Project kick-off: table-top walking humanoid for the robotics course

Our college needs a small two-legged humanoid robot, with a helmeted character's head, that student pairs can build, program and take apart again. We want 50 kits a year. Each robot's bought parts and materials should cost no more than €160, without cells and labour.

What it has to do:
- Move in seventeen driven joints, the number our course software handles. The head turns from side to side.
- Walk, kick, wave overhead and rest its hands on its hips. It must also stand in a wide straddle with flat soles, and rise from it by itself on a laminate bench.
- Carry 20 g at either hand.
- Turn any joint at 600 degrees a second or more, unloaded.
- Run routines of two minutes, with rests between them, indoors at 15 to 30 °C.

Limits:
- It stands in a locker 310 mm high and 150 mm wide, arms hanging.
- The mass target is 460 g without cells.

What it must work with:
- A 7.4 V pack of two 18650 cells from our stock, 10 A type, up to 18.6 mm across and 65.2 mm long. Students change them without tools.
- Our 9 V, 1 A adapters for charging. Charging must stop by itself, and the cells' temperature must be watched.
- The classroom's Wi-Fi.
- One button that cuts power to every drive.

Students will break actuators. Any one of them must be replaceable with common hand tools.

The maker is our own filament-printing workshop. Its beds are 200 mm square, and there is no money for moulds. One technician runs the printers; students do the assembly with screwdrivers and soldering irons.

# The design

## Seventeen axes for less than ten euros each

Seventeen joints divide into one for the neck, three in each arm and five in each leg. Two per arm and six per leg would let the hips turn, but an arm without an elbow can't set its hand on the hip. So the robot has no turning axis in its hips and will have to shuffle round.

The cost aim is 160 / 17 = €9.40 an axis even if nothing else were bought, which leaves no room for bus servos with a bearing at both ends. Standard hobby servos of about 55 g would weigh 17 × 55 = 935 g, twice the mass target. I take MG90S metal-gear micro servos: 22.8 × 12.2 mm cases, 13.4 g each, 228 g in all. At 5.8 V they give 0.21 N m at stall and about 700 degrees a second unloaded. I allow 0.10 N m for longer loads. Each drives its link directly, since a further 2:1 stage would bring the speed down to 350.

## Seven newtons on one foot

Servos take half the mass target. I estimate the prints at 300 g, and boards, screws and leads at about 100 g. With two 45 g cells that makes some 715 g. This is over the target, so I size the legs for the heavier figure: 0.715 × 9.81 = 7.0 N.

Hip roll is the hard case. The hip servos lie across the pelvis, motor ends inward, and each reaches 21.5 mm from shaft to tab end. Axes 46 mm apart leave 3 mm between the tabs. On one foot with an upright torso, that foot has to stand under the robot's middle, 23 mm from the hip axis: 7.0 × 0.023 = 0.16 N m, which is too much. If the torso leans 20° over the standing leg and the ankle stands 9 mm from the middle, the lever is 23 cos 20° − 9 = 12.6 mm and the torque 0.09 N m. The bent knee carries more: on one foot it stands 21 mm ahead of the pelvis' middle, which makes about 7.0 × 0.021 = 0.15 N m. At the hip I expect peaks of 0.14 N m for a moment, still to be tested.

The leg is short: 22.3 mm from hip roll to hip pitch, 36.4 to the knee, 38.5 to the ankle pitch, 12.5 to the ankle roll and 23.7 to the floor. The two ankle servos are stacked with 0.3 mm between their cases. Each sole is 56.2 × 65 mm. Its inner edge lies only 17.5 mm from the roll axis, which leaves 11 mm between the feet; the outer edge can lie 38.7 mm out.

In the arm, 20 g at 103.6 mm asks 0.020 N m of the shoulder. An arm of about 60 g with its weight halfway adds 0.031. The sum of 0.051 is half of what I allow.

## One joint, used fourteen times

In many of these servos the output runs in a plain bush, and on one leg the joints also take side load. At hip pitch that is about 0.07 N m across the shaft. Held only over the 5.5 mm gear boss, it would be 0.07 / 0.0055 = 13 N on each end of the bush. So the driven link is a fork: one cheek takes the horn, the other turns on a pivot in line with the shaft, 38.5 mm away. The same moment is then 1.8 N at each cheek.

All fourteen forks are 36.8 mm wide inside. The carrier leaves 0.4 mm to the cheek at the pivot; the horn's cheek is generally 4 mm thick and the other 3.3, and the feet have thicker lugs. Four crush ribs grip the horn, each standing 0.05 mm into it. A plain screw as pivot would clamp the cheek when tightened. I use an M2 shoulder screw that tightens on a brass insert. Its 3.5 mm shoulder spans 1 mm of carrier, the 0.4 gap and a 1.9 web, so 0.2 mm stays free.

Neck and shoulder pitch do without the second bearing. With a loaded arm straight out sideways, the shoulder's bush takes about 0.07 N m of bending. That is again 13 N on each end of the bush, so it stays open: it needs a test with the 20 g load, and a second bearing if the bush wears.

## Prints round the servos

There are 21 printed shapes, and fifty sets a year can't pay for moulds. PLA filament is cheap, stiff and safe at 30 °C. Every servo but the neck's drops sideways into a pocket with 0.2 mm a side and is held by its tabs. Self-tapping screws do in the torso, arms and ankle roll. Hip pitch, knee and ankle pitch get M2 screws in square nuts. At knee and ankle pitch the tab lies in an open groove across the front, and an M2 × 12 screw through both its walls ties the groove shut.

Thighs and shins print front down, so that their plates bend along the layers. Hip brackets and feet print on their undersides, which puts their cheeks across the layers; that is the price of flat, simple prints.

The torso is a box with 1.4 mm walls, 68.6 mm wide, its back mostly covered by the 67 × 66 mm carrier board. Cells inside would be shut in behind that board, so they sit in an open holder on the chest. The free contacts stand 63.5 mm apart. A 65.2 mm cell bends the leaf 1.7 mm, and its toe stops it at 2.2.

## Twelve amps from two cells

All servos stalled draw 17 × 0.7 = 11.9 A. Three 5 A step-down stages side by side give 15 A at 5.8 V. From the pack that is 11.9 × 5.8 / 7.4 = 9.3 A before losses and an estimated 11.6 A with them, over the cells' 10 A, so the software mustn't hold a general stall. Students write that software, so the carrier board itself has to shut off the servo rail when the pack gives more than 9.5 A for 0.5 s; the model has no such cut-off yet. Starting peaks are shorter, as an unloaded servo crosses its whole travel in 180 / 700 = 0.26 s. The rail must then stay off until the button has been switched off and on again. A 16-channel driver board pulses the limbs, and the Wi-Fi module pulses the neck. That module has its own 5 V regulator, apart from the servo rail. The push button works through transistors and cuts all the drives; without brakes, the robot then sags.

Charging runs at 0.8 A up to 8.4 V, within the adapter's 1 A and 9 V. The charger ends by itself, and a thermistor stands between the cells. Servo leads are 250 mm, those of the ankles 400. They loop behind the joints and plug in at the back.

## Building and mending it

The holder, contacts and protection board go onto the empty torso first. Inserts, nuts and servos follow in their carriers. Each servo is driven to its own fitting angle before its horn goes on, so that its travel is centred on the joint's range. The head goes on before the torso's servos: its screw is reached from below, through a 6 mm hole in the pelvis, and the hip servos' tabs and screws narrow that way to 3.9 mm. Then come the boards, the arms and the legs, and last the plugs and ties. To change a limb servo, a student takes out the horn and pivot screws, slides the fork off, pulls off the horn and undoes two tab screws. The shoulder pitch servos come out only after the arm and the boards.

## Against the brief

- Height and width: met, at 278.5 of 310 and 136.4 of 150 mm.
- Mass: missed, at an estimated 625 g without cells against 460. Thin-walled prints leave little infill to save. All else takes 228 + 100 = 328 g, which leaves 132 g for 300 g of prints: can the college accept 625 g?
- Joints and speed: met, with seventeen axes and 700 degrees a second unloaded against 600.
- Overhead wave, hands on hips and flat soles in the straddle: met by the joint ranges, with 135° of 165 at the shoulder roll, 90.8 of 100 at the elbow and 50.8 of 60 at the ankle roll. The spline's teeth are 18° apart, so neck and shoulders can lose 9° at one end and the elbows 18°, at the outward end.
- Standing in the straddle: not shown. Half the weight, 85 mm out from the hip, makes 3.5 × 0.085 = 0.30 N m less the bench's friction, against 0.21 at stall; a narrower straddle must cure this.
- Payload: torque is enough, at 0.051 N m of 0.10; the shoulder's bush is to be tested.
- Walking and kicking: to be tested, as the hip's 0.09 N m of 0.10 leaves little in hand. The knee's 0.15 is over it, so the gait needs straighter knees.
- Rising from the straddle: missed by the sum, and still to be tested. It takes the hip rolls' full stall torque for about a second, and a bench with friction no higher than about 0.6. On a rubber mat the robot must be stood up by hand. At stall a servo doesn't turn, so the straddle must come in until the hip rolls have torque in hand; how far has to be worked out. If too little width is left, they need stronger servos of the same size, as the pelvis has no room for larger ones.
- Two-minute routines at 30 °C: to be tested for servo heat. The converter's copper, close to PLA bosses, may pass 100 °C in a held general stall, and 30 + 70 × (9.5 / 11.6)² = 77 °C at the 9.5 A that the cut-off lets through. The bosses soften near 60 °C, so a temperature switch on the copper, not drawn yet either, has to shut off the servo rail at 55 °C, in the same way as the cut-off; the test must show whether routines still run through.
- Cells, adapter, Wi-Fi and stop button: met by the layout, with 18.8 mm bays for 18.6 mm cells and 0.8 A of the adapter's 1. But a general stall overloads the cells for as long as it lasts, and with the cut-off still for half a second; charging and the cut-off are to be tested.
- Replaceable actuators: met by the layout for the limbs; to be tested at the neck, where only a long, slim screwdriver passes between the hip servos.
- Workshop: met; the longest print is the 97 mm torso, on 200 mm beds.
- Cost: not costed; a priced parts list must be held against the €160 before release. One cheap servo type throughout, PLA prints and stock modules serve it.

The model below still lacks the narrower straddle, the straighter gait, the current cut-off and the temperature switch, which hold up its release.

design.py (build123d, millimetres) builds the pieces and their assembly, and ends with product, the parts list, where each made piece names the folder of its shop programs. Its other words: bodies: what moves as one, the first standing still; joins: how the copies of a body hold; joints: a tree, each at 0 in the pose drawn; holds_by: the pair that keeps a setting, or hand, or load; flexible: thin and springy; stops: copies that meet at the end of a range; cables: drawn only; order: each copy with the way it comes from, and how far; show: about six seconds of the product at work; in_place: wound, tied or threaded where it sits; yearly: how many are made in a year; spec: the ratings, loads, sizes and flows of such a product; drives: what moves each axis; tools: tool points with their payload; balances: it walks, flies, swims or balances. Part 1 of 3:

FILE: design.py
"""Robonoid"Nova": a printed table-top biped with 17 MG90S servos, in a wide straddle with its hands on its hips."""

import functools
import math

from build123d import *


# ---- MG90S micro servo: origin where the shaft's axis meets the base, z along the shaft, x toward the motor end
SERVO_NEAR, SERVO_FAR, SERVO_WIDE = -6, 16.8, 12.2
SERVO_TOP, BOSS_TOP, SPLINE_FOOT, SPLINE_TOP = 23, 28.5, 29, 32.5
BOSS_D, IDLER_BOSS_D, IDLER_BOSS_X = 11.8, 5.6, 6.8
SERVO_SEAMS = (4, 16.5)
TAB_UNDER, TAB_TOP, TAB_OUT, TAB_HOLE_OUT = 18.5, 21, 4.7, 2.35
TAB_HOLE_D, TAB_SLIT, TAB_CORNER = 2.2, 1, 2
TAB_HOLES = (SERVO_NEAR - TAB_HOLE_OUT, SERVO_FAR + TAB_HOLE_OUT)
SPLINE_D, SPLINE_ROOT_D, SPLINE_TEETH, SHAFT_FOOT, SHAFT_THREAD = 4.8, 4.3, 20, 23, 5.5
LEAD_Z = 3  # the lead leaves the case at the shaft's end, this far above its base
HUB_D, HUB_FOOT, HORN_UNDER, HORN_TOP, HORN_REACH, HORN_TIP_D = 7, 29.3, 31.8, 33.3, 13, 4
CROSS_LONG, CROSS_SHORT = 10, 5.5
SERVO_TRAVEL, SERVO_VOLTS, STALL_AMPS = 180, 5.8, 0.7

# ---- Printed fits and screw holes
FIT, GAP, LEAD_IN = 0.2, 0.4, 0.5  # a side in a pocket; between links that turn; chamfer at a mouth
PILOT_D, CLEAR_D, ACCESS_D, ACCESS_SLOT, HEAD_BORE_D = 1.6, 2.4, 4.2, 3, 4.6
HORN_FIT, BOSS_ROOM = 0.15, 0.3  # a side of a horn; over a servo's top
RIB_D, CRUSH, HORN_RIB_X = 2, 0.05, 11  # crush ribs, and how far each stands into what it grips
NUT_FLATS, NUT_THICK, NUT_SEAT = 4, 1.2, 14.4  # DIN 562 M2, and where it bears along the servo's shaft
NUT_STOP = (0.5, 0.9)  # height and length of the two shoulders in a nut's slot
SIDE_SLOT = (1.4, 4.4, 1.2)  # slots beside the servos' tabs
END_WALL, FRONT_WALL = 5.3, 5.9  # past the end of a servo's case: at most carriers, and at the front of thigh and ankle
TAB_GROOVE, NUT_WINDOW = 3.8, 4.2  # across the front of thigh and ankle: the open groove in which the tab shows, and the window beside it
BRIDGE_SEAT, BRIDGE_PAD_D = 24.6, 4  # the screw that bridges that groove: where its head bears along the servo's shaft, and the pad that it draws onto the tab
LEAD_WAY, LEAD_BAY, LEAD_GROOVE, LEAD_SIDE = 4.4, 3.9, 1.7, 4.4  # a lead turns in a bay, and runs back in a groove beside the pivot
SHELL, BASE_WALL, PIVOT_PAD = 1.6, 2, 4  # round a cored pocket; behind a servo's base; how far from the pivot that wall stays thick
SKIN = 1.2  # walls that carry little
HORN_SCREW_LONG, LONG_SCREW_LONG, BRIDGE_SCREW_LONG, TAPPING_LONG, STACK_SCREW_LONG = 6, 10, 12, 8, 20

# ---- Carrier and fork, along the servo's shaft; all fourteen forked joints share these
PIVOT_WALL, CARRIER_TOP = 4.6, 31.4
HORN_SKIN, HORN_CHEEK, PIVOT_CHEEK, PIVOT_WEB = 1, 4, 3.3, 1.9
# The pivot is a shoulder screw whose shoulder is let into the carrier and tightens on a brass insert
SHOULDER_D, SHOULDER_LONG, SHOULDER_SUNK, PIVOT_HEAD, INSERT_D, INSERT_LONG = 3, 3.5, 1, (4.5, 1.2), 3, 3
PIVOT_HOLE_D, PIVOT_BORE_D = 3.2, 5
FORK_RAMP, FORK_NOSE_WIDE = 1.5, 28  # the lead-in inside a fork's noses
BASE_Y, BASE_X = 14.2, 18  # a servo's base from its link's middle: shaft forward, shaft inward
CARRIER_Y = (BASE_Y - CARRIER_TOP, BASE_Y + PIVOT_WALL)
FRONT_CHEEK = (BASE_Y - HORN_UNDER - HORN_CHEEK, BASE_Y - HORN_UNDER)
REAR_CHEEK = (CARRIER_Y[1] + GAP, CARRIER_Y[1] + GAP + PIVOT_CHEEK)
CARRIER_X = (BASE_X - CARRIER_TOP, BASE_X + PIVOT_WALL)
INNER_PLATE = (BASE_X - HORN_UNDER - HORN_CHEEK, BASE_X - HORN_UNDER)
OUTER_PLATE = (CARRIER_X[1] + GAP, CARRIER_X[1] + GAP + PIVOT_CHEEK)
EDGE = 0.6  # chamfer on the links' edges

# ---- Axes; the torso's origin lies midway between the hip roll axes
HIP_X, SHOULDER_X, SHOULDER_Y, SHOULDER_Z, NECK_Y, HEAD_Z = 23, 59.4, -4, 78, -3, 94.3
UPPER_ARM = 45
HIP_PITCH_Y, HIP_DROP, KNEE_Y, THIGH, SHIN, ANKLE_DROP, SOLE = -8.5, 22.3, 3.2, 36.4, 38.5, 12.5, 23.7
LEG = HIP_DROP + THIGH + SHIN + ANKLE_DROP
ANKLE_Y = HIP_PITCH_Y + KNEE_Y

# ---- Torso
TORSO_HALF, TORSO_BOTTOM, TORSO_TOP, TORSO_BACK, TORSO_WALL = HIP_X - SERVO_NEAR + END_WALL, -7, 90, 8, 1.4
TORSO_FRONT, PELVIS_TOP = CARRIER_Y[0], 8
MOUNT_X, MOUNT_Z, MOUNT_BACK, MOUNT_POCKET = 19, 54, 5, (63, 82)  # blocks that hold the shoulder servos
NECK_POCKET, NECK_PAD_D, NECK_PAD, DRIVER_D, BOSS_R = 0.8, 10, 5.8, 6, 3
TAIL_SLOT, BOARD_BOSS, NECK_RIB = (3.4, 1.2), 7, 2
SOLDER_ROOM_D, SOLDER_ROOM_DEEP = 2.4, 3  # round a solder tail under the carrier board
TORSO_SLOT_Y = -2.1

# ---- Cell holder: two bays for 18650 cells, 18.6 x 65.2 at most
BAY_WIDE, BAY_LONG, DIVIDER, HOLDER_SIDE, HOLDER_END, HOLDER_FLOOR, HOLDER_DEEP, HOLDER_Z = 18.8, 68.6, 1.6, 1.9, 4.2, 2, 21.5, 48.7
BAY_X = (BAY_WIDE + DIVIDER) / 2
HOLDER_WIDE, HOLDER_LONG = 2 * (BAY_WIDE + HOLDER_SIDE) + DIVIDER, BAY_LONG + 2 * HOLDER_END
HOLDER_SCREWS = [(x, y) for x in (-BAY_X, BAY_X) for y in (-20, 20)]
HOLDER_SCREW_D, HOLDER_SCREW_HEAD, HOLDER_SCREW_LONG, HOLDER_PILOT_D = 2.5, 5, 8, 1.9
TIE_SLOT, TIE_SLOT_Y, STRAP_SLOT, SLOT_HIGH = (2.4, 4.5), 23, (4.8, 9), 3.5
NOTCH_WIDE, NOTCH_DEEP, NOTCH_WEB = 7.8, 2, (0.9, 2.7)
CELL_AXIS = HOLDER_FLOOR + BAY_WIDE / 2
# The free contacts stand 63.5 apart. A 65 cell bends the leaf 1.5, and the whole nose bears on the bare can, inside the sleeve's rim; at 2.2 the leaf's toe lands on the web.
# A cell swings in minus end first. To come out it is pushed against the leaf by a fingernail in the 2.2 gap at its plus end, and tipped up
CONTACT_WIDE, CONTACT_THICK, CONTACT_GRIP, SPRING_REACH, BUTTON_REACH = 7, 0.3, 1.5, 4.1, 1
SPRING_NOSE_Z, SPRING_TOE = 7, (2.6, 2.9)
TAIL_WIDE, TAIL_LONG, FLAG_SIZE, FLAG_BARREL = 2.8, 6.5, (4, 2, 7), (3, 3)  # a 2.8 x 0.3 quick-connect tab and its flag receptacle
PROBE_D, PROBE_HOLE_D, PROBE_TOP = 1.9, 2, CELL_AXIS + 1.5  # the thermistor stands in the divider, between the two cells

# ---- Head; its origin lies on the neck axis, in its underside
HELMET_Y, HELMET_FACETS = -1, 20
HELMET_R, HELMET_ROWS = 26.4, [(0, 1), (20, 1), (28, 0.98), (34, 0.94), (42, 0.82)]  # height, share of the radius
ROOF_Y, ROOF_TOP, ROOF_R, TEMPLE_Y = 5, 40, 150, -21  # the faceted shell has a low roof that falls forward, and ends inside the forehead
FACE_Y, FACE_WIDE, FACE_HIGH = -27, 46, 23.5
DOME_Y, DOME_Z, DOME_R, DOME_FRONT, DOME_BACK = -16.5, 15.9, 27, 15.6, 34  # the forehead: its centre, its radius, and how far it reaches ahead and behind
# The brows are upright facets cut into the forehead: an arc from the beak back to a valley, over which their top edges peak, and flats round to the temple
BROW_ARC, BROW_FLATS = [(0, -28.7), (5.1, -27), (10.2, -23.7)], [(15.8, -23.2), (19, -20.7), (21.5, -16.8), (23.6, -10.5)]
BROW_EDGE, SKULL_Y, SKULL_R = [(0, 22), (10.2, 28), (18.5, FACE_HIGH)], 16.5, 40  # their lower edge, and the skull that shows under it
CREST_WIDE, CREST_EDGE, CREST_WINDOW, CREST_WINDOW_Y = 10, 0.8, 5.2, -18.8
CREST_LINE = [(-25.5, 36.5), (-22.4, 40.8), (-20.3, 45), (-16, 48.4), (-3, 50.8), (11, 48.5), (22, 39.5), (28.4, 26.5), (29.7, 14), (27.2, 0)]
EAR_Y, EAR_Z, EAR_DISC_D, EAR_DISC_X, EAR_DISC_EDGE, EAR_D, EAR_X = -5, 13.3, 23, 25.8, 0.6, 17, 31.4
EYE_X, EYE_Z, EYE_D, EYE_PROUD, EYE_SUNK, EYE_CUP_D, EYE_FLOOR_D, EYE_CUP, PUPIL_D = 12.8, 11.7, 15.6, 1.2, 4.8, 12.6, 9.6, 3.2, 4.2
HELMET_WALL, ROOM_R, ROOM_BROW_R, ROOM_SIDE_Y, CREST_ROOM_Y = SKIN, 24.4, 23, -14, -17
ROOM_FRONT, ROOM_SIDE = FACE_Y + EYE_SUNK + HELMET_WALL, [(24.3, 20), (24.3, 27.8), (23.3, 33.7), (21.1, 39.2)]
HEAD_PLATE, HEAD_SCREW_X, HEAD_BOSS, HEAD_LEAD_AT, NECK_BOLT_SUNK = SKIN, 20, 10, (-10.5, 14), 1.4
NECK_BASE = TORSO_TOP - NECK_POCKET + HORN_TOP - HEAD_Z

# ---- Arm
BLOCK_IN, BLOCK_OUT, BLOCK_HIGH, BLOCK_WEB, BLOCK_CORNER = -20.4, 8.8, 26.4, 4, (8, 3.2)
ARM_IN, ARM_OUT, ARM_EDGE, ARM_SLIT, ELBOW_END = -SERVO_WIDE / 2, 7.7, 1, 2.4, 10.2
PADDLE_WALL, LUG_ROOT, LUG_WALL = 1, 5, 1.4
LUG_R, PADDLE_Z, PADDLE_PROUD, PADDLE_HOLE_Y, PADDLE_HOLE_Z = 6.6, -16.5, 0.6, 6, -23
PADDLE_BACK = [(7.5, PADDLE_Z), (7.8, -22), (7.5, -35), (4.5, -48), (0.3, -55.8), (-4.3, -58.6), (-8, -56.3)]
PADDLE_PALM = [PADDLE_BACK[-1], (-8.2, -49), (-7.5, -39), (-8.8, -27), (-7.8, PADDLE_Z)]
CORE_BACK = [(6.6, PADDLE_Z - LUG_WALL), (6.8, -22), (6.5, -34.9), (3.6, -47.6), (-0.5, -55.2), (-4.3, -57.5), (-7, -55.9)]
CORE_PALM = [CORE_BACK[-1], (-7.2, -49), (-6.5, -39), (-7.8, -27), (-7, PADDLE_Z - LUG_WALL)]

# ---- Leg
HIP_R, HIP_IN, HIP_OUT, HIP_DECK, HIP_BOTTOM, PIVOT_BOSS_D = 6.8, -11.3, 21, -14, -30, 8
HIP_POCKETS = [((-9.7, 2.2), 14.7), ((9.4, 16.6), 9.9)]  # x from and to, front
HIP_SLOT, HIP_MARK = ((14, 16), (-24.5, -14.5)), ((-5.7, -4.7), (-9.4, -6.8))  # in the rear cheek: x and z, from and to
# The carriers of the knee and ankle pitch servos end level with the gear boss, which stands free, and their rims stand a little over the case
GEAR_END, RIM, KNEE_OUT, ANKLE_OUT = BASE_X - BOSS_TOP, SERVO_WIDE / 2 + 0.6, 21.8, 22.2
THIGH_R, THIGH_FLOOR, THIGH_BEND_Z, THIGH_REAR = 6, 1.6, -28, [(12.5, -7), (11.5, -17.2)]
THIGH_NOTCH = [(-2.9, -31.1), (-11, -THIGH - SERVO_WIDE / 2 - THIGH_FLOOR)]
SHIN_R, SHIN_FRONT, SHIN_BAR_Z, SHIN_BAR_BACK, SHIN_BAR_R, SHIN_CALF, CALF_R, KNEE_ROOM_R = 6.5, -15, (-21, -8.7), -4, 4, (12.3, -29.5), 6, 14.3
ANKLE_HORN_LEAN, KNEE_LIFT, KNEE_LEAD_SLOT = 54, RIM + SERVO_WIDE / 2 + BOSS_ROOM, 4
ANKLE_SLOT_Y = (9.3, 16.3)
ANKLE_UNDER = 5.6
FOOT_X, FOOT_LONG, FOOT_CORNER, FOOT_HIGH, FOOT_TAPER, FOOT_ROUND = (-17.5, 38.7), 65, 10, 15.6, 6, 7
TRAY_X, TRAY_FLOOR, TRAY_SILL, TRAY_STEP = (-15, 30.5), SKIN, 5.5, (25, 22.5, 3)
FOOT_WALL, FOOT_RIB, FOOT_RIB_X, FOOT_ROOF = SKIN, 0.9, (-3, 10), 3.4
FOOT_LUG_R, FOOT_LUG_Y, FOOT_LUG_X = 8.2, 24.6, (-13.3, 26)

# ---- Boards; on the carrier x is the robot's right, y is up from the board's middle, z points backward
BOARD_WIDE, BOARD_HIGH, BOARD_THICK, BOARD_Z, BOARD_CORNER, BOARD_HOLE_D = 67, 66, 1.2, 54, 2, 2.2
BOARD_NOTCH = (-8, 7, 4)  # x, width, depth: the battery leads' way
PIN_PITCH, PIN, PIN_GRIP, PIN_LONG, SOCKET_HIGH, HEADER_HIGH = 2.54, 0.64, 0.03, 6, 8.5, 2.5
WIFI_AT, WIFI_SIZE, WIFI_ROWS, WIFI_PINS = (15.8, 14), (34.2, 25.6, 1), 22.86, 8  # D1 mini
DRIVER_AT, DRIVER_SIZE, DRIVER_ROWS, DRIVER_PINS, DRIVER_HOLES = (0, -18), (62.2, 25.4, 1.6), 58.42, 6, (56, 19)  # PCA9685 board
TERMINAL_Y, TERMINAL_SIZE, TERMINAL_PITCH, TERMINAL_ENTRY = 8.7, (7.4, 7, 8.5), 3.5, 3.5
SPACER_D, SPACER_LONG = 3.5, SOCKET_HIGH + HEADER_HIGH
# Four screws hold driver and carrier together on the torso, and one holds the carrier's top edge
STACK_HOLES = [(DRIVER_AT[0] + i * DRIVER_HOLES[0] / 2, DRIVER_AT[1] + k * DRIVER_HOLES[1] / 2) for i in (-1, 1) for k in (-1, 1)]
TOP_HOLE = (0, 30)
BOARD_HOLES = STACK_HOLES + [TOP_HOLE]
CHANNEL_X = [side * (first + k) * PIN_PITCH for side in (-1, 1) for first in (2.25, 6.5) for k in range(4)]
CHANNEL_Y = -8.3
SWITCH_AT, NECK_HEADER_AT, POWER_AT, CHARGE_AT, FEED_AT = (-25, 17), (-10.5, 8), (-19, 27.5), (-7.5, 23.5), (-7.5, -1.8)
PLUG_SIZE, DC_SIZE = (2.5, 7.8, 14), (3.6, 5.4, 12)  # JR servo plug; the charge lead's socket
XT_PITCH, XT_SIZE, XT_WALL, XT_DEEP, XT_PIN_D, XT_TAIL, XT_HOLE_D, XT_GRIP = 5, (10.2, 5.2, 10.5), 0.6, 5.5, 2, (1.6, 3), 1.8, 6.5  # XT30
XH_PITCH, XH_SIZE, XH_WALL, XH_FLOOR, XH_PLUG = 2.5, (7.4, 5.7, 7), 0.8, 2, 7.5  # JST XH
FEED_PITCH = 5.4
SWITCH_SIZE, SWITCH_TRAVEL, STEM, CAP_D, CAP_HIGH = 8.5, 2, 3, 7, 6
GUARD_SIZE, GUARD_Z = (46, 20, 1), 43
WIRE_D, CHARGE_WIRE_D, POWER_WIRE_D, PROBE_WIRE_D, TIE_BORE = 1.1, 1.4, 2.2, 0.6, 4.8

# ---- The pose, from upright
LEAN, LEFT_SPREAD = 2.2, 50.8
SPREAD = {1: LEFT_SPREAD, -1: math.degrees(math.acos(math.cos(math.radians(LEFT_SPREAD)) + 2 * HIP_X * math.sin(math.radians(LEAN)) / LEG))}
ARM_FORWARD, ARM_OUTWARD, ELBOW_INWARD = 3, {1: 36.3, -1: 34.3}, {1: 90.8, -1: 86.3}
PELVIS_HEIGHT = SOLE + LEG * math.cos(math.radians(LEFT_SPREAD)) + HIP_X * math.sin(math.radians(LEAN))

LOW = (Align.CENTER, Align.CENTER, Align.MIN)
HIGH = (Align.CENTER, Align.CENTER, Align.MAX)
UP, DOWN, FORE, AFT, OUT, IN = (0, 0, 1), (0, 0, -1), (0, -1, 0), (0, 1, 0), (1, 0, 0), (-1, 0, 0)

# Where each servo sits in its carrier (left side): base, way to the motor end, way of the shaft
SEATS = {
    "neck": Plane((0, 0, NECK_BASE), AFT, DOWN),
    "shoulder pitch": Plane((SHOULDER_X + BLOCK_IN - HORN_UNDER, SHOULDER_Y, SHOULDER_Z), DOWN, OUT),
    "shoulder roll": Plane((0, BASE_Y, 0), DOWN, FORE),
    "elbow": Plane((0, BASE_Y, -UPPER_ARM), UP, FORE),
    "hip roll": Plane((HIP_X, BASE_Y, 0), IN, FORE),
    "hip pitch": Plane((BASE_X, HIP_PITCH_Y, -HIP_DROP), AFT, IN),
    "knee": Plane((BASE_X, KNEE_Y, -THIGH), FORE, IN),
    "ankle pitch": Plane((BASE_X, 0, 0), AFT, IN),
    "ankle roll": Plane((0, BASE_Y - ANKLE_Y, -ANKLE_DROP), OUT, FORE),
}
# The same axis in the link that takes the horn: servo's base, way of the horn's arm, way of the shaft
FORKS = {
    "neck": Plane((0, NECK_Y, HEAD_Z + NECK_BASE), AFT, DOWN),
    "shoulder pitch": Plane((BLOCK_IN - HORN_UNDER, 0, 0), AFT, OUT),
    "shoulder roll": Plane((0, BASE_Y, 0), IN, FORE),
    "elbow": Plane((0, BASE_Y, 0), DOWN, FORE),
    "hip roll": Plane((0, BASE_Y, 0), DOWN, FORE),
    "hip pitch": Plane((BASE_X, 0, 0), DOWN, IN),
    "knee": Plane((BASE_X, 0, 0), DOWN, IN),
    "ankle pitch": Plane((BASE_X, 0, -SHIN), Vector(UP).rotate(Axis.X, -ANKLE_HORN_LEAN), IN),
    "ankle roll": Plane((0, BASE_Y, 0), DOWN, FORE),
}
# The side from which each servo drops into its pocket
MOUTHS = {"neck": UP, "shoulder pitch": AFT, "shoulder roll": IN, "elbow": IN, "hip roll": DOWN, "hip pitch": DOWN, "knee": UP, "ankle pitch": UP, "ankle roll": DOWN}
# Tab screws, at the shaft's end and at the motor's: self-tapping from the base side or the shaft side, or M2 from the shaft side into a square nut in a slot or on the tab.
# A bridge screw passes through both walls of an open groove, and clamps them and the tab together
FIXINGS = {"neck": ("bolt", "base"), "shoulder pitch": ("shaft", "shaft"), "elbow": ("base", "base"), **dict.fromkeys(("shoulder roll", "hip roll", "ankle roll"), ("shaft", "base")),
           "hip pitch": ("nut", "nut"), "knee": ("nut", "bridge"), "ankle pitch": ("bridge", "nut")}


# ================================================================ features that the links share
def block(xs, ys, zs):
    """A box between two values on each axis."""
    return Solid.make_box(*(abs(b - a) for a, b in (xs, ys, zs)), Plane((min(xs), min(ys), min(zs))))


def rod(d, z0, z1, x=0, y=0):
    return Solid.make_cylinder(d / 2, abs(z1 - z0), Plane((x, y, min(z0, z1))))


def funnel(d, z, way):
    """The lead-in at the mouth of a hole that runs from z along the z axis, that way."""
    return Solid.make_cone(d / 2 + LEAD_IN, d / 2, LEAD_IN, Plane((0, 0, z), z_dir=(0, 0, way)))


def belt(corners):
    """The face inside a belt laid counterclockwise round (x, y, radius) corners; radius 0 is a sharp corner."""
    runs = []
    for (x0, y0, r0), (x1, y1, r1) in zip(corners, corners[1:] + corners[:1]):
        turn = math.atan2(y1 - y0, x1 - x0) - math.acos((r0 - r1) / math.hypot(x1 - x0, y1 - y0))
        runs.append(((x0 + r0 * math.cos(turn), y0 + r0 * math.sin(turn)), (x1 + r1 * math.cos(turn), y1 + r1 * math.sin(turn))))
    with BuildSketch() as outline:
        with BuildLine():
            for (a, b), (c, _) in zip(runs, runs[1:] + runs[:1]):
                Line(a, b)
                if math.dist(b, c) > 1e-6:
                    TangentArc(b, c, tangent=Vector(b) - Vector(a))
        make_face()
    return outline.sketch


def plate(outline, plane, span, edge=EDGE, sides=(0, 1)):
    """An outline on Plane.XZ or Plane.YZ, between two values across it, with its rim chamfered on those sides."""
    way = plane.z_dir.X + plane.z_dir.Y
    with BuildPart() as part:
        with BuildSketch(plane.offset(way * span[0])):
            add(outline)
        extrude(amount=way * (span[1] - span[0]))
        faces = part.faces().filter_by(plane).sort_by(Axis.X if plane.z_dir.X else Axis.Y)
        if sides:
            chamfer([e for k in sides for e in faces[k].edges()], edge)
    return part.part


def sided(plane, side):
    """A left-side seat or fork, or its mirror image for side -1."""
    flip = lambda v: (side * v.X, v.Y, v.Z)
    return Plane(flip(plane.origin), flip(plane.x_dir), flip(plane.z_dir))


def mouth_way(joint, side=1):
    """1 if the pocket's mouth lies toward the servo's y, else -1."""
    return round(sided(SEATS[joint], side).y_dir.dot(Vector(side * MOUTHS[joint][0], *MOUTHS[joint][1:])))


def nut_slot(reach):
    """About the screw's axis, with the servo toward -x. The nut goes in from the servo's pocket, between two crush ribs and up to two shoulders, and the servo shuts it in; the slot runs on to the outside, for a pin to push it out."""
    half, wall, stop, zs = NUT_FLATS / 2 + FIT, FIT - TAB_HOLE_OUT, NUT_FLATS / 2 + CRUSH, (NUT_SEAT - NUT_THICK - 2 * FIT, NUT_SEAT)
    side = [(-TAB_HOLE_OUT, half + LEAD_IN), (wall, half + LEAD_IN), (wall + LEAD_IN, half), (stop, half), (stop, half - NUT_STOP[0]),
            (stop + NUT_STOP[1], half - NUT_STOP[0]), (stop + NUT_STOP[1], half), (reach, half)]
    with BuildPart() as slot:
        with BuildSketch(Plane.XY.offset(zs[0])):
            Polygon(*[(x, -y) for x, y in side], *side[::-1], align=None)
            with GridLocations(0, NUT_FLATS + RIB_D - 2 * CRUSH, 1, 2):
                Circle(RIB_D / 2, mode=Mode.SUBTRACT)
        extrude(amount=zs[1] - zs[0])
    return slot.part


def nut_window(x, out):
    """The square window in a carrier's front: a shallow mouth over the nut's slot, and beside the nut a pocket in which the screw's tip shows."""
    face, ys, foot = x + out * (FRONT_WALL - TAB_HOLE_OUT), (-NUT_FLATS / 2 - FIT, NUT_FLATS / 2 + FIT), NUT_SEAT - NUT_WINDOW
    return block((face, face - out * LEAD_IN), ys, (foot, NUT_SEAT)) + block((face, x), ys, (foot, NUT_SEAT - NUT_THICK - 2 * FIT))


def servo_pocket(joint, side=1, mouth=SERVO_WIDE / 2, open_ends=(), reach=14):
    """Room for an MG90S (22.8 x 12.2 x 28.5) that drops in sideways with its lead, with its tab grooves and screw holes; at open_ends (0 by the shaft, 1 by the motor) the groove runs through the wall."""
    way = mouth_way(joint, side)
    ends, top = (SERVO_NEAR - FIT, SERVO_FAR + FIT), BOSS_TOP + BOSS_ROOM
    across = (-way * (SERVO_WIDE / 2 + FIT), way * reach)
    with BuildPart() as pocket:
        add(block(ends, across, (-FIT, top)))
        for y, grow in ((mouth - LEAD_IN, 0), (mouth, LEAD_IN)):
            with BuildSketch(Plane.XZ.offset(-way * y)):
                with Locations((sum(ends) / 2, (SERVO_TOP - FIT) / 2)):
                    Rectangle(ends[1] - ends[0] + 2 * grow, SERVO_TOP + FIT + 2 * grow)
        loft()
        add(rod(HUB_D + 2 * GAP, BOSS_TOP, CARRIER_TOP + FIT))
        add(block((-SPLINE_D / 2 - BOSS_ROOM, SPLINE_D / 2 + BOSS_ROOM), (0, way * reach), (BOSS_TOP, CARRIER_TOP + FIT)))
        for end, (x, out, fixing) in enumerate(zip(TAB_HOLES, (-1, 1), FIXINGS[joint])):
            groove = {"base": (TAB_UNDER - BOSS_ROOM, TAB_TOP), "bridge": (TAB_UNDER, TAB_UNDER + TAB_GROOVE)}.get(fixing, (TAB_UNDER, TAB_TOP + BOSS_ROOM))
            case_end, head = (SERVO_NEAR, SERVO_FAR)[end], BRIDGE_SEAT if fixing == "bridge" else TAB_TOP
            slot = block((case_end, case_end + out * (TAB_OUT + (BOSS_R if end in open_ends else BOSS_ROOM))), across, groove)
            if fixing == "bridge":
                # The pad's cone leads the tab in
                rise = groove[1] - TAB_TOP
                slot -= Solid.make_cone(BRIDGE_PAD_D / 2, BRIDGE_PAD_D / 2 + rise, rise, Plane((x, 0, TAB_TOP)))
                add(nut_window(x, out))
            add(slot)
            # The screw head's bore opens into the pocket
            add(block((x, x - out * ACCESS_D), (-ACCESS_SLOT / 2, ACCESS_SLOT / 2), (-FIT, TAB_UNDER) if fixing == "base" else (head, top)))
            if fixing == "base":
                add(rod(ACCESS_D, -PIVOT_WALL, TAB_UNDER, x))
                add(rod(PILOT_D, TAB_TOP, TAB_TOP + 7, x))
            elif fixing == "shaft":
                add(rod(ACCESS_D, TAB_TOP, CARRIER_TOP, x))
                add(rod(PILOT_D, TAB_UNDER - 7, TAB_UNDER, x))
            else:
                add(rod(ACCESS_D + FIT, head, HORN_UNDER + HORN_CHEEK, x))
                add(rod(CLEAR_D, TAB_UNDER - 8.5, head, x))
                add(Pos(x, 0) * Rot(0, 0, 90 - 90 * out) * nut_slot(reach))
        if "bridge" in FIXINGS[joint]:
            # A step under the free gear end stiffens the floor
            add(block((BOSS_D / 2 + BOSS_ROOM, ends[1]), (across[0], -way * (IDLER_BOSS_D / 2 + BOSS_ROOM)), (SERVO_TOP + BOSS_ROOM, top)), mode=Mode.SUBTRACT)
        if joint != "shoulder pitch":
            add(rod(INSERT_D, -PIVOT_WALL, 0))
            add(rod(SHOULDER_D + FIT / 2, -PIVOT_WALL, SHOULDER_SUNK - PIVOT_WALL))
            add(funnel(SHOULDER_D + FIT / 2, -PIVOT_WALL, 1))
        if joint not in ("shoulder pitch", "hip pitch", "knee"):
            add(block((PIVOT_PAD, ends[1]), across, (BASE_WALL - PIVOT_WALL, 0)))
        if joint not in ("shoulder pitch", "knee"):
            # The lead's bay and groove
            add(block((SERVO_NEAR - LEAD_BAY, SERVO_NEAR), (-way * LEAD_WAY / 2, way * reach), (-LEAD_GROOVE, LEAD_Z + LEAD_GROOVE)))
            add(block((SERVO_NEAR, ends[1] + (reach if "nut" in FIXINGS[joint] else 0)), (way * (LEAD_SIDE - LEAD_WAY / 2 + GAP), way * reach), (-LEAD_GROOVE, 0)))
    return sided(SEATS[joint], side) * pocket.part


def horn_outline(grow=0.0):
    return belt([(0, 0, HUB_D / 2 + grow), (HORN_REACH, 0, HORN_TIP_D / 2 + grow)])


def cross_outline(grow=0.0):
    with BuildSketch() as outline:
        Circle(HUB_D / 2 + grow)
        SlotCenterToCenter(2 * CROSS_LONG, HORN_TIP_D + 2 * grow)
        SlotCenterToCenter(2 * CROSS_SHORT, HORN_TIP_D + 2 * grow, rotation=90)
    return outline.sketch


def horn_ribs():
    """Where the crush ribs stand: on both flanks of a horn's hub and of its tip."""
    slope = math.asin((HUB_D - HORN_TIP_D) / 2 / HORN_REACH)
    off = RIB_D / 2 - CRUSH
    flank = (HUB_D / 2 + off - HORN_RIB_X * math.sin(slope)) / math.cos(slope)
    return [(x, side * y) for side in (1, -1) for x, y in ((0, HUB_D / 2 + off), (HORN_RIB_X, flank))]


def horn_pocket(joint, nose=None):
    """The keyed pocket of a horn, with four crush ribs that leave it no play, and its screw's counterbore.
    A fork, whose cheeks end at nose from the axis, slides over the horn through a flared channel, and has a pivot hole in its other cheek."""
    half, seat, inside = HUB_D / 2 + HORN_FIT, HORN_TOP + HORN_SKIN, -PIVOT_WALL - GAP
    with BuildPart() as pocket:
        with BuildSketch(Plane.XY.offset(HORN_UNDER)):
            add(horn_outline(HORN_FIT))
            if nose:
                Polygon((0, half), (-half, half), (-10, half + 1.5), (-10, -half - 1.5), (-half, -half), (0, -half), align=None)
            with Locations(horn_ribs()):
                Circle(RIB_D / 2, mode=Mode.SUBTRACT)
        extrude(amount=HORN_TOP - HORN_UNDER)
        add(rod(CLEAR_D, HORN_TOP, seat))
        add(rod(HEAD_BORE_D, seat, seat + 6))
        if nose:
            add(rod(PIVOT_HOLE_D, inside, inside - PIVOT_WEB))
            add(rod(PIVOT_BORE_D, inside - PIVOT_WEB, inside - 8))
            # Lead-in ramps on both cheeks, and on the channel's floor
            for face, way, wide in ((HORN_UNDER, 1, FORK_NOSE_WIDE), (inside, -1, FORK_NOSE_WIDE), (HORN_TOP, 1, HUB_D)):
                with BuildSketch(Plane.XZ):
                    Polygon((FORK_RAMP - nose, face), (-FORK_RAMP - nose, face), (-FORK_RAMP - nose, face + way * 2 * LEAD_IN), align=None)
                extrude(amount=wide / 2, both=True)
    return FORKS[joint] * pocket.part


def side_slot(place):
    """A blind slot in a face that looks along x."""
    return Pos(*place) * block((-SIDE_SLOT[2], 0), (-SIDE_SLOT[0] / 2, SIDE_SLOT[0] / 2), (-SIDE_SLOT[1] / 2, SIDE_SLOT[1] / 2))


def mirrored(left):
    with BuildPart() as part:
        add(left.mirror(Plane.YZ))
    return part.part


# ================================================================ printed pieces
@functools.cache
def make_torso():
    inside, floor = TORSO_HALF - TORSO_WALL, TORSO_FRONT + TORSO_WALL
    front = Plane.XZ.offset(-TORSO_FRONT)
    with BuildPart() as torso:
        add(block((-TORSO_HALF, TORSO_HALF), (TORSO_FRONT, TORSO_BACK), (TORSO_BOTTOM, TORSO_TOP)))
        add(block((-TORSO_HALF, TORSO_HALF), CARRIER_Y, (TORSO_BOTTOM, PELVIS_TOP)))
        add(block((-inside, inside), (floor, TORSO_BACK), (PELVIS_TOP, TORSO_TOP - TORSO_WALL)), mode=Mode.SUBTRACT)
        # Blocks for the shoulder servos, the neck's pad, and bosses for the holder and the carrier board
        for side in (1, -1):
            add(block((side * MOUNT_X, side * inside), (floor, MOUNT_BACK), (MOUNT_Z, TORSO_TOP)))
            add(block((side * MOUNT_X, side * inside), (floor, MOUNT_BACK), MOUNT_POCKET), mode=Mode.SUBTRACT)
        add(rod(NECK_PAD_D, TORSO_TOP - NECK_PAD, TORSO_TOP, 0, NECK_Y))
        add(block((-NECK_RIB / 2, NECK_RIB / 2), (floor, NECK_Y), (TORSO_TOP - NECK_PAD, TORSO_TOP)))
        add(block((-NECK_PAD_D / 2, NECK_PAD_D / 2), (floor, TORSO_BACK), (TORSO_TOP - NECK_POCKET - TORSO_WALL, TORSO_TOP)))
        with BuildSketch(front):
            with Locations([(x, HOLDER_Z + y) for x, y in HOLDER_SCREWS]):
                Circle(BOSS_R)
        extrude(amount=-HOLDER_SCREW_LONG + 0.5)
        for x, y in STACK_HOLES:
            side, near, foot = math.copysign(1, x), abs(x) - BOSS_R, TORSO_BACK - BOARD_BOSS
            with BuildSketch(Plane.XY.offset(BOARD_Z + y)):
                Polygon((side * near, TORSO_BACK), (side * near, foot), (side * inside, foot - inside + near), (side * inside, TORSO_BACK), align=None)
            extrude(amount=BOSS_R, both=True)
        add(block((-BOSS_R, BOSS_R), (TORSO_BACK - BOARD_BOSS - LEAD_IN, TORSO_BACK), (BOARD_Z + TOP_HOLE[1] - BOSS_R, TORSO_TOP)))
        for side in (1, -1):
            add(servo_pocket("shoulder pitch", side, MOUNT_BACK - SHOULDER_Y), mode=Mode.SUBTRACT)
            add(servo_pocket("hip roll", side, -TORSO_BOTTOM, (0,)), mode=Mode.SUBTRACT)
            add(sided(SEATS["hip roll"], side) * rod(PILOT_D, TAB_TOP, CARRIER_TOP, TAB_HOLES[1]), mode=Mode.SUBTRACT)
            add(side_slot((side * TORSO_HALF + (side < 0) * SIDE_SLOT[2], TORSO_SLOT_Y, 0)), mode=Mode.SUBTRACT)
        # Way for the hip leads, and for the screwdriver to the neck's screw
        middle = HIP_X - SERVO_FAR
        add(block((-middle, middle), (BASE_Y - TAB_TOP, CARRIER_Y[1]), (TORSO_BOTTOM, SERVO_WIDE / 2 + FIT)), mode=Mode.SUBTRACT)
        add(rod(DRIVER_D, TORSO_BOTTOM, PELVIS_TOP, 0, NECK_Y), mode=Mode.SUBTRACT)
        # The neck's cross horn lies in the top
        with BuildSketch(FORKS["neck"].offset(HORN_TOP)):
            add(cross_outline(HORN_FIT))
            with GridLocations(2 * (CROSS_LONG - 1), HORN_TIP_D + RIB_D - 2 * CRUSH, 2, 2):
                Circle(RIB_D / 2, mode=Mode.SUBTRACT)
        extrude(amount=-NECK_POCKET, mode=Mode.SUBTRACT)
        add(FORKS["neck"] * rod(CLEAR_D, HORN_TOP, HORN_TOP + NECK_PAD), mode=Mode.SUBTRACT)
        with BuildSketch(front):
            with Locations([(x, HOLDER_Z + y) for x, y in HOLDER_SCREWS]):
                Circle(HOLDER_PILOT_D / 2)
            with Locations((0, HOLDER_Z)), GridLocations(2 * BAY_X, BAY_LONG + 2 * NOTCH_WEB[1] + CONTACT_THICK, 2, 2):
                Rectangle(*TAIL_SLOT)
            with Locations((0, HOLDER_Z + TIE_SLOT_Y)):
                Circle(PROBE_HOLE_D / 2)
        extrude(amount=-HOLDER_SCREW_LONG, mode=Mode.SUBTRACT)
        with BuildSketch(Plane.XZ.offset(-TORSO_BACK)):
            with Locations([(x, BOARD_Z + y) for x, y in BOARD_HOLES]):
                Circle(PILOT_D / 2)
        extrude(amount=BOARD_BOSS + LEAD_IN, mode=Mode.SUBTRACT)
        # The bosses are notched for the solder tails of the driver's sockets, so that the carrier lies flat on them
        with BuildSketch(Plane.XZ.offset(-TORSO_BACK)):
            with Locations([pin for side in (1, -1) for pin in pin_row(DRIVER_PINS, DRIVER_AT[0] + side * DRIVER_ROWS / 2, BOARD_Z + DRIVER_AT[1], "y")]):
                Circle(SOLDER_ROOM_D / 2)
        extrude(amount=SOLDER_ROOM_DEEP, mode=Mode.SUBTRACT)
    return torso.part


@functools.cache
def make_cell_holder():
    with BuildPart() as holder:
        Box(HOLDER_WIDE, HOLDER_LONG, HOLDER_DEEP, align=LOW)
        with Locations([(x, 0, HOLDER_FLOOR) for x in (-BAY_X, BAY_X)]):
            Box(BAY_WIDE, BAY_LONG, HOLDER_DEEP, align=LOW, mode=Mode.SUBTRACT)
        # A contact clips over the web in each notch
        for x in (-BAY_X, BAY_X):
            xs = (x - NOTCH_WIDE / 2, x + NOTCH_WIDE / 2)
            for end in (-1, 1):
                at = lambda t: end * (BAY_LONG / 2 + t)
                add(block(xs, (at(0), at(HOLDER_END)), (HOLDER_DEEP - NOTCH_DEEP, HOLDER_DEEP)), mode=Mode.SUBTRACT)
                add(block(xs, (at(0), at(NOTCH_WEB[0])), (HOLDER_FLOOR, HOLDER_DEEP)), mode=Mode.SUBTRACT)
                add(block(xs, (at(NOTCH_WEB[1]), at(HOLDER_END)), (0, HOLDER_DEEP)), mode=Mode.SUBTRACT)
        # The end walls are cored from behind
        inner, outer = BAY_X - NOTCH_WIDE / 2 - SKIN, BAY_X + NOTCH_WIDE / 2 + SKIN
        for xs in ((-inner, inner), (outer, HOLDER_WIDE / 2 - SKIN), (-outer, SKIN - HOLDER_WIDE / 2)):
            for end in (-1, 1):
                add(block(xs, (end * (BAY_LONG / 2 + SKIN), end * (HOLDER_LONG / 2 - SKIN)), (0, HOLDER_DEEP - SKIN)), mode=Mode.SUBTRACT)
        # Slots for ties and a strap round the cells
        for side in (-1, 1):
            with Locations([(side * (HOLDER_WIDE - TIE_SLOT[0]) / 2, y) for y in (-TIE_SLOT_Y, TIE_SLOT_Y)]):
                Box(TIE_SLOT[0] + 1, TIE_SLOT[1], SLOT_HIGH, align=LOW, mode=Mode.SUBTRACT)
            with Locations((side * (HOLDER_WIDE - STRAP_SLOT[0]) / 2, 0)):
                Box(STRAP_SLOT[0] + 1, STRAP_SLOT[1], SLOT_HIGH, align=LOW, mode=Mode.SUBTRACT)
        with Locations((0, -TIE_SLOT_Y), (0, TIE_SLOT_Y)):
            Box(DIVIDER + TIE_SLOT[0], TIE_SLOT[1], SLOT_HIGH, align=LOW, mode=Mode.SUBTRACT)
        # The thermistor's slit
        with Locations((0, TIE_SLOT_Y)):
            Box(DIVIDER + TIE_SLOT[0], PROBE_D + 2 * FIT, PROBE_TOP + LEAD_IN, align=LOW, mode=Mode.SUBTRACT)
        with Locations([(x, y, HOLDER_FLOOR) for x, y in HOLDER_SCREWS]):
            CounterSinkHole(HOLDER_SCREW_D / 2 + 0.15, HOLDER_SCREW_HEAD / 2, HOLDER_FLOOR, 90)
    return holder.part


def room_outline(shrink=0.0):
    """The helmet's opening, which the head's base closes."""
    with BuildSketch() as outline:
        with Locations((0, HELMET_Y)):
            Circle(ROOM_R - shrink)
            Rectangle(FACE_WIDE - 2 * (HELMET_WALL + shrink), ROOM_R, align=(Align.CENTER, Align.MAX))
        with Locations((0, ROOM_FRONT + shrink)):
            Rectangle(3 * ROOM_R, ROOM_R, align=(Align.CENTER, Align.MAX), mode=Mode.SUBTRACT)
    return outline.sketch


def forehead(wall=0.0):
    """An egg that lies along y, blunt end forward."""
    centre, r = (DOME_Y, DOME_Z), DOME_R - wall
    with BuildPart() as dome:
        with BuildSketch(Plane.YZ):
            with BuildLine():
                back = EllipticalCenterArc(centre, DOME_BACK - wall, r, start_angle=270, arc_size=90)
                front = EllipticalCenterArc(centre, DOME_FRONT - wall, r, start_angle=180, arc_size=90)
                Line(back @ 1, front @ 0)
            make_face()
        revolve(axis=Axis((0, 0, DOME_Z), AFT))
    return dome.part


def roof(wall=0.0):
    return Pos(0, ROOF_Y, ROOF_TOP - ROOF_R) * Rot(0, 90, 0) * Solid.make_sphere(ROOF_R - wall)


@functools.cache
def make_helmet():
    with BuildPart() as gables:  # under the brows, over the eyes
        with BuildSketch(Plane.XZ):
            Polygon((0, EYE_Z), (BROW_EDGE[-1][0], EYE_Z), *BROW_EDGE[::-1], align=None)
            mirror(about=Plane.YZ)
        extrude(amount=DOME_FRONT - DOME_Y)
        add(rod(2 * SKULL_R, 0, ROOF_TOP, 0, SKULL_Y), mode=Mode.SUBTRACT)
    with BuildPart() as brows:
        with BuildSketch(Plane.XY.offset(BROW_EDGE[0][1] - LEAD_IN)):
            with BuildLine():
                ThreePointArc(*BROW_ARC)
                Polyline(BROW_ARC[-1], *BROW_FLATS, (BROW_FLATS[0][0], ROOF_Y), (0, ROOF_Y))
                mirror(about=Plane.YZ)
            make_face()
        extrude(amount=DOME_R, dir=UP)
        add(forehead(), mode=Mode.INTERSECT)
    with BuildPart() as crest:
        with BuildSketch(Plane.YZ):
            add(crest_outline())
        extrude(amount=CREST_WIDE / 2, both=True)
        fillet(crest.edges().filter_by(GeomType.BSPLINE), CREST_EDGE)
        # The window in its nose is open below, where the forehead runs into it
        add(block((-CREST_WINDOW / 2, CREST_WINDOW / 2), (FACE_Y, CREST_WINDOW_Y), (0, 2 * ROOF_TOP)), mode=Mode.SUBTRACT)
    with BuildPart() as ear_discs:  # their front halves stand out of the shell
        with Locations((0, EAR_Y, EAR_Z)):
            Cylinder(EAR_DISC_D / 2, 2 * EAR_DISC_X, rotation=(0, 90, 0))
        chamfer(ear_discs.edges().filter_by(GeomType.CIRCLE), EAR_DISC_EDGE)
        split(bisect_by=Plane.XZ.offset(-HELMET_Y), keep=Keep.TOP)
    with BuildPart() as helmet:
        for z, share in HELMET_ROWS:
            with BuildSketch(Plane.XY.offset(z)):
                with Locations((0, HELMET_Y)):
                    RegularPolygon(share * HELMET_R, HELMET_FACETS)
        loft(ruled=True)
        add(roof(), mode=Mode.INTERSECT)
        split(bisect_by=Plane.XZ.offset(-TEMPLE_Y), keep=Keep.BOTTOM)
        add(brows.part)
        add(gables.part, mode=Mode.SUBTRACT)
        add(block((-FACE_WIDE / 2, FACE_WIDE / 2), (FACE_Y, 0), (0, FACE_HIGH)))
        add(crest.part)
        add(ear_discs.part)
        for side in (1, -1):
            with BuildSketch(Plane((0, EAR_Y, EAR_Z), (side, 0, 0), UP)):
                with BuildLine():
                    Polyline((EAR_X, 0), (0, 0), (0, EAR_D / 2), (EAR_DISC_X, EAR_D / 2))
                    TangentArc((EAR_X, 0), (EAR_DISC_X, EAR_D / 2), tangent=(0, 1))
                make_face()
            revolve(axis=Axis((0, EAR_Y, EAR_Z), OUT))
        add(helmet_room(), mode=Mode.SUBTRACT)
        for side in (1, -1):
            with Locations(Plane((side * EYE_X, FACE_Y, EYE_Z), z_dir=FORE)):
                Hole(EYE_D / 2 + FIT, EYE_SUNK)
                Hole(PUPIL_D / 2 + GAP, EYE_SUNK + 2 * HELMET_WALL)
                add(funnel(EYE_D + 2 * FIT, 0, -1), mode=Mode.SUBTRACT)
            add(rod(PILOT_D, HEAD_PLATE, HEAD_PLATE + HEAD_BOSS, side * HEAD_SCREW_X, HELMET_Y), mode=Mode.SUBTRACT)
    return helmet.part


def crest_outline():
    with BuildSketch() as outline:
        with BuildLine():
            Spline(*CREST_LINE)
            Polyline(CREST_LINE[-1], (0, 0), (0, CREST_LINE[0][1] - 2), CREST_LINE[0])
        make_face()
    return outline.sketch


def helmet_room():
    """The helmet's inside, with two bosses for the base's screws."""
    with BuildPart() as behind_brows:
        add(rod(2 * ROOM_BROW_R, FACE_HIGH - 2 * HELMET_WALL, DOME_Z + DOME_R, 0, HELMET_Y))
        add(forehead(HELMET_WALL), mode=Mode.INTERSECT)
    with BuildPart() as room:
        with BuildSketch(Plane.XZ.offset(-HELMET_Y)):
            Polygon((0, ROOM_SIDE[0][1]), *ROOM_SIDE, (0, ROOM_SIDE[-1][1]), align=None)
        revolve(axis=Axis((0, HELMET_Y, 0), UP))
        add(roof(HELMET_WALL), mode=Mode.INTERSECT)
        split(bisect_by=Plane.XZ.offset(-ROOM_SIDE_Y), keep=Keep.BOTTOM)
        add(behind_brows.part)
        split(bisect_by=Plane.XZ.offset(-ROOM_FRONT), keep=Keep.BOTTOM)
        with BuildSketch():
            add(room_outline())
        extrude(amount=FACE_HIGH - HELMET_WALL)
        with BuildSketch(Plane.YZ):
            add(crest_outline())
            offset(amount=-HELMET_WALL, kind=Kind.INTERSECTION)
            with Locations((CREST_ROOM_Y, HEAD_BOSS)):
                Rectangle(3 * ROOM_R, 3 * ROOM_R, align=(Align.MIN, Align.MIN), mode=Mode.INTERSECT)
        extrude(amount=CREST_WIDE / 2 - HELMET_WALL, both=True)
        ear = ((EAR_D / 2) ** 2 + (EAR_X - EAR_DISC_X) ** 2) / (2 * (EAR_X - EAR_DISC_X))
        with Locations([(side * (EAR_X - ear), EAR_Y, EAR_Z) for side in (1, -1)]):
            Sphere(ear - HELMET_WALL - FIT, rotation=(0, 90, 0))
        with BuildSketch(Plane.XY.offset(HEAD_PLATE)):
            with Locations([(side * (HEAD_SCREW_X + BOSS_R), HELMET_Y) for side in (1, -1)]):
                SlotCenterToCenter(2 * BOSS_R, 2 * BOSS_R)
        extrude(amount=HEAD_BOSS, mode=Mode.SUBTRACT)
    return room.part


@functools.cache
def make_head_base():
    """Closes the helmet and carries the neck servo, shaft down."""
    seat, half = SEATS["neck"], SERVO_WIDE / 2 + FIT
    with BuildPart() as base:
        with BuildSketch():
            add(room_outline(FIT))
        extrude(amount=HEAD_PLATE)
        with BuildSketch():
            with Locations((0, sum(TAB_HOLES) / 2)):
                RectangleRounded(2 * half + 4, SERVO_FAR - SERVO_NEAR + 2 * END_WALL, 3)
            add(room_outline(FIT), mode=Mode.INTERSECT)
        extrude(amount=NECK_BASE - TAB_TOP)
        add(seat * block((SERVO_NEAR - FIT, SERVO_FAR + FIT), (-half, half), (0, SERVO_TOP + BOSS_ROOM)), mode=Mode.SUBTRACT)
        add(seat * rod(BOSS_D + 2 * BOSS_ROOM, SERVO_TOP, BOSS_TOP), mode=Mode.SUBTRACT)
        add(seat * rod(IDLER_BOSS_D + 2 * BOSS_ROOM, SERVO_TOP, BOSS_TOP, IDLER_BOSS_X), mode=Mode.SUBTRACT)
        with Locations((0, TAB_HOLES[1], NECK_BASE - TAB_TOP)):
            Hole(PILOT_D / 2)
        with Locations(Plane((0, TAB_HOLES[0], 0), z_dir=DOWN)):
            CounterBoreHole(CLEAR_D / 2, HEAD_BORE_D / 2, NECK_BOLT_SUNK)
        add(block((-ACCESS_SLOT / 2, ACCESS_SLOT / 2), (TAB_HOLES[0], 0), (0, NECK_BOLT_SUNK)), mode=Mode.SUBTRACT)
        with Locations([(side * HEAD_SCREW_X, HELMET_Y) for side in (1, -1)]):
            Hole(CLEAR_D / 2)
        with Locations(HEAD_LEAD_AT):
            Box(LEAD_WAY, 2 * LEAD_WAY, 3 * HEAD_PLATE, mode=Mode.SUBTRACT)
    return base.part


@functools.cache
def make_eye():
    high, r = EYE_SUNK + EYE_PROUD, EYE_D / 2
    with BuildPart() as eye:
        with BuildSketch(Plane.XZ):
            Polygon((PUPIL_D / 2, 0), (r - LEAD_IN, 0), (r, LEAD_IN), (r, high - 0.4), (r - 0.4, high), (EYE_CUP_D / 2, high), (EYE_FLOOR_D / 2, high - EYE_CUP), (PUPIL_D / 2, high - EYE_CUP - 0.6), align=None)
        revolve(axis=Axis.Z)
    return eye.part

@functools.cache
def make_left_shoulder_block():
    half, (long, short) = BLOCK_HIGH / 2, BLOCK_CORNER
    with BuildSketch() as outline:
        Polygon((BLOCK_IN, -half), (BLOCK_OUT - long, -half), (BLOCK_OUT, short - half - 1), (BLOCK_OUT, half - short + 1), (BLOCK_OUT - long, half), (BLOCK_IN, half), align=None)
        fillet(outline.vertices().group_by(Axis.X)[-1], short)
        fillet([v for v in outline.vertices() if abs(v.X - BLOCK_OUT + long) < 0.01], long)
    with BuildPart() as shoulder:
        add(plate(outline.sketch, Plane.XZ, (FRONT_CHEEK[0], REAR_CHEEK[1])))
        add(block((BLOCK_IN + BLOCK_WEB, BLOCK_OUT), (FRONT_CHEEK[1], REAR_CHEEK[0]), (-half, half)), mode=Mode.SUBTRACT)
        fillet([e for e in shoulder.edges().filter_by(Axis.Z) if abs(e.center().X - BLOCK_IN - BLOCK_WEB) < 0.01], 0.8)
        add(horn_pocket("shoulder pitch"), mode=Mode.SUBTRACT)
        add(horn_pocket("shoulder roll", BLOCK_OUT), mode=Mode.SUBTRACT)
    return shoulder.part


@functools.cache
def make_left_upper_arm():
    with BuildPart() as arm:
        add(block((ARM_IN, ARM_OUT), CARRIER_Y, (-UPPER_ARM - ELBOW_END, END_WALL - SERVO_NEAR)))
        chamfer(arm.edges().filter_by(Axis.Y).group_by(Axis.X)[-1], ARM_EDGE)
        for joint in ("shoulder roll", "elbow"):
            add(servo_pocket(joint, open_ends=(0,)), mode=Mode.SUBTRACT)
        # Behind the elbow's outer tab the arm's end is open, so that a screwdriver from the back passes outside the lead's bend
        add(block((ARM_IN, ACCESS_D / 2), (BASE_Y - TAB_UNDER, BASE_Y + LEAD_GROOVE), (-UPPER_ARM - ELBOW_END, SERVO_NEAR - UPPER_ARM)), mode=Mode.SUBTRACT)
        add(SEATS["elbow"] * block((-ELBOW_END, TAB_HOLES[0]), (-ACCESS_D / 2, ACCESS_D / 2), (-PIVOT_WALL, 0)), mode=Mode.SUBTRACT)
        # Between the servos: the way to their inner tab screws, and out of the arm's inner side for both leads
        ys = (BASE_Y - TAB_TOP, CARRIER_Y[1])
        add(block((-LEAD_WAY / 2, LEAD_WAY / 2), ys, (SERVO_FAR - UPPER_ARM, -SERVO_FAR)), mode=Mode.SUBTRACT)
        add(block((ARM_IN, 0), ys, ((-UPPER_ARM - ARM_SLIT) / 2, (-UPPER_ARM + ARM_SLIT) / 2)), mode=Mode.SUBTRACT)
        add(block((ARM_IN, 0), (ys[0], CARRIER_Y[1] - BASE_WALL), (SERVO_FAR - UPPER_ARM, -SERVO_FAR)), mode=Mode.SUBTRACT)
    return arm.part


def paddle_outline(back, palm):
    with BuildSketch() as outline:
        with BuildLine():
            Spline(*back, tangents=((0.1, -1), (-0.35, 1)))
            Spline(*palm, tangents=((-0.35, 1), (0.15, 1)))
            Line(palm[-1], back[0])
        make_face()
    return outline.sketch


@functools.cache
def make_left_forearm():
    lug = belt([(0, 0, LUG_R), (-LUG_R, PADDLE_Z - LUG_WALL, 0), (LUG_R, PADDLE_Z - LUG_WALL, 0)])
    front, back = FRONT_CHEEK[0] - PADDLE_PROUD, REAR_CHEEK[1] + PADDLE_PROUD
    core, between = paddle_outline(CORE_BACK, CORE_PALM), (FRONT_CHEEK[1], REAR_CHEEK[0])
    with BuildSketch() as below_roots:
        add(core)
        with Locations((0, PADDLE_Z - LUG_ROOT)):
            Rectangle(4 * LUG_R, LUG_ROOT, align=(Align.CENTER, Align.MIN), mode=Mode.SUBTRACT)
    with BuildPart() as forearm:
        add(plate(paddle_outline(PADDLE_BACK, PADDLE_PALM), Plane.XZ, (front, back), sides=()))
        # The paddle is hollow and open between the lugs, and stays solid under their roots
        add(plate(core, Plane.XZ, between, sides=()), mode=Mode.SUBTRACT)
        add(plate(below_roots.sketch, Plane.XZ, (front + PADDLE_WALL, back - PADDLE_WALL), sides=()), mode=Mode.SUBTRACT)
        add(block((LUG_WALL - LUG_R, LUG_R - LUG_WALL), between, (PADDLE_Z - LUG_ROOT, PADDLE_Z)), mode=Mode.SUBTRACT)
        add(plate(lug, Plane.XZ, FRONT_CHEEK, sides=(0,)))
        add(plate(lug, Plane.XZ, REAR_CHEEK, sides=(1,)))
        add(horn_pocket("elbow", LUG_R), mode=Mode.SUBTRACT)
        with Locations(Plane((PADDLE_PALM[3][0], PADDLE_HOLE_Y, PADDLE_HOLE_Z), z_dir=IN)):
            Hole(1, 4)
    return forearm.part


@functools.cache
def make_left_hip_bracket():
    cheek = belt([(0, 0, HIP_R), (HIP_IN, HIP_DECK, 0), (HIP_IN, HIP_BOTTOM, 0), (HIP_OUT, HIP_BOTTOM, 0), (HIP_OUT, HIP_DECK, 0)])
    seat = SEATS["hip pitch"]
    with BuildPart() as hip:
        add(plate(cheek, Plane.XZ, (FRONT_CHEEK[0], REAR_CHEEK[1])))
        add(block((HIP_IN, HIP_OUT), (FRONT_CHEEK[1], REAR_CHEEK[0]), (HIP_DECK, HIP_R)), mode=Mode.SUBTRACT)
        add(seat * rod(PIVOT_BOSS_D, -PIVOT_WALL, 0))
        add(servo_pocket("hip pitch", mouth=-HIP_DROP - HIP_BOTTOM), mode=Mode.SUBTRACT)
        add(block((HIP_IN, BASE_X - BOSS_TOP), (HIP_PITCH_Y + SERVO_NEAR - FIT, HIP_PITCH_Y + SERVO_FAR + FIT), (HIP_BOTTOM, SERVO_WIDE / 2 + FIT - HIP_DROP)), mode=Mode.SUBTRACT)
        add(horn_pocket("hip roll", HIP_R), mode=Mode.SUBTRACT)
        for xs, front in HIP_POCKETS:
            add(block(xs, (front, REAR_CHEEK[1] - SHELL), (HIP_BOTTOM, HIP_DECK - SHELL - GAP)), mode=Mode.SUBTRACT)
        add(block(HIP_SLOT[0], (REAR_CHEEK[0], REAR_CHEEK[1]), HIP_SLOT[1]), mode=Mode.SUBTRACT)
        add(block(HIP_MARK[0], (REAR_CHEEK[1] - SIDE_SLOT[2], REAR_CHEEK[1]), HIP_MARK[1]), mode=Mode.SUBTRACT)
    return hip.part


@functools.cache
def make_left_thigh():
    front, back = KNEE_Y - SERVO_FAR - FRONT_WALL, KNEE_Y - SERVO_NEAR + END_WALL
    top, bottom = RIM - THIGH, THIGH_NOTCH[1][1]
    with BuildSketch() as side:
        add(belt([(0, 0, THIGH_R), (front, THIGH_BEND_Z, 0), (front, bottom, 0), (*THIGH_NOTCH[1], 0), (*THIGH_NOTCH[0], 0), (*THIGH_REAR[1], 0), (*THIGH_REAR[0], 0)]))
    with BuildPart() as thigh:
        add(plate(side.sketch, Plane.YZ, INNER_PLATE, sides=(0,)))
        add(plate(side.sketch, Plane.YZ, OUTER_PLATE, sides=(1,)))
        add(block((GEAR_END, KNEE_OUT), (front, back), (bottom, top)))
        add(SEATS["knee"] * rod(PIVOT_BOSS_D, -PIVOT_WALL, 0))
        add(block((INNER_PLATE[1], OUTER_PLATE[0]), (front, THIGH_NOTCH[1][0]), (bottom, top)))
        add(servo_pocket("knee", mouth=RIM, open_ends=(0, 1)), mode=Mode.SUBTRACT)
        add(horn_pocket("hip pitch", THIGH_R), mode=Mode.SUBTRACT)
        # Relief for the knee's spline on its way in
        add(block((BASE_X - SPLINE_TOP - 0.3, INNER_PLATE[1]), (KNEE_Y - SPLINE_D / 2 - 0.4, back), (-THIGH, KNEE_LIFT - THIGH + SPLINE_D / 2 + 0.4)), mode=Mode.SUBTRACT)
        # The lead's slot; its floor rises and turns the lead up, over the sweep of the shin's bar
        with BuildSketch(Plane.YZ.offset(BASE_X - LEAD_Z)):
            Polygon((KNEE_Y - SERVO_NEAR, -THIGH - LEAD_WAY / 2), (KNEE_Y - SERVO_NEAR + SHELL, -THIGH - LEAD_WAY / 2), (back, LEAD_IN - THIGH), (back, top), (KNEE_Y - SERVO_NEAR, top), align=None)
        extrude(amount=KNEE_LEAD_SLOT / 2, both=True, mode=Mode.SUBTRACT)
    return thigh.part


@functools.cache
def make_left_shin():
    nose = SHIN_FRONT + SHIN_BAR_R
    side = belt([(0, 0, SHIN_R), (nose, SHIN_BAR_Z[1] - SHIN_BAR_R - 0.5, SHIN_BAR_R), (nose, SHIN_BAR_Z[0], SHIN_BAR_R), (0, -SHIN, SHIN_R), (*SHIN_CALF, CALF_R)])
    with BuildSketch() as bar:
        with Locations((SHIN_FRONT, SHIN_BAR_Z[0])):
            Rectangle(SHIN_BAR_BACK - SHIN_FRONT, SHIN_BAR_Z[1] - SHIN_BAR_Z[0], align=(Align.MIN, Align.MIN))
        add(side, mode=Mode.INTERSECT)
        Circle(KNEE_ROOM_R, mode=Mode.SUBTRACT)
    with BuildPart() as shin:
        add(plate(side, Plane.YZ, INNER_PLATE, sides=(0,)))
        add(plate(side, Plane.YZ, OUTER_PLATE, sides=(1,)))
        add(plate(bar.sketch, Plane.YZ, (INNER_PLATE[1], OUTER_PLATE[0]), sides=()))
        add(horn_pocket("knee", SHIN_R), mode=Mode.SUBTRACT)
        add(horn_pocket("ankle pitch", SHIN_R), mode=Mode.SUBTRACT)
    return shin.part
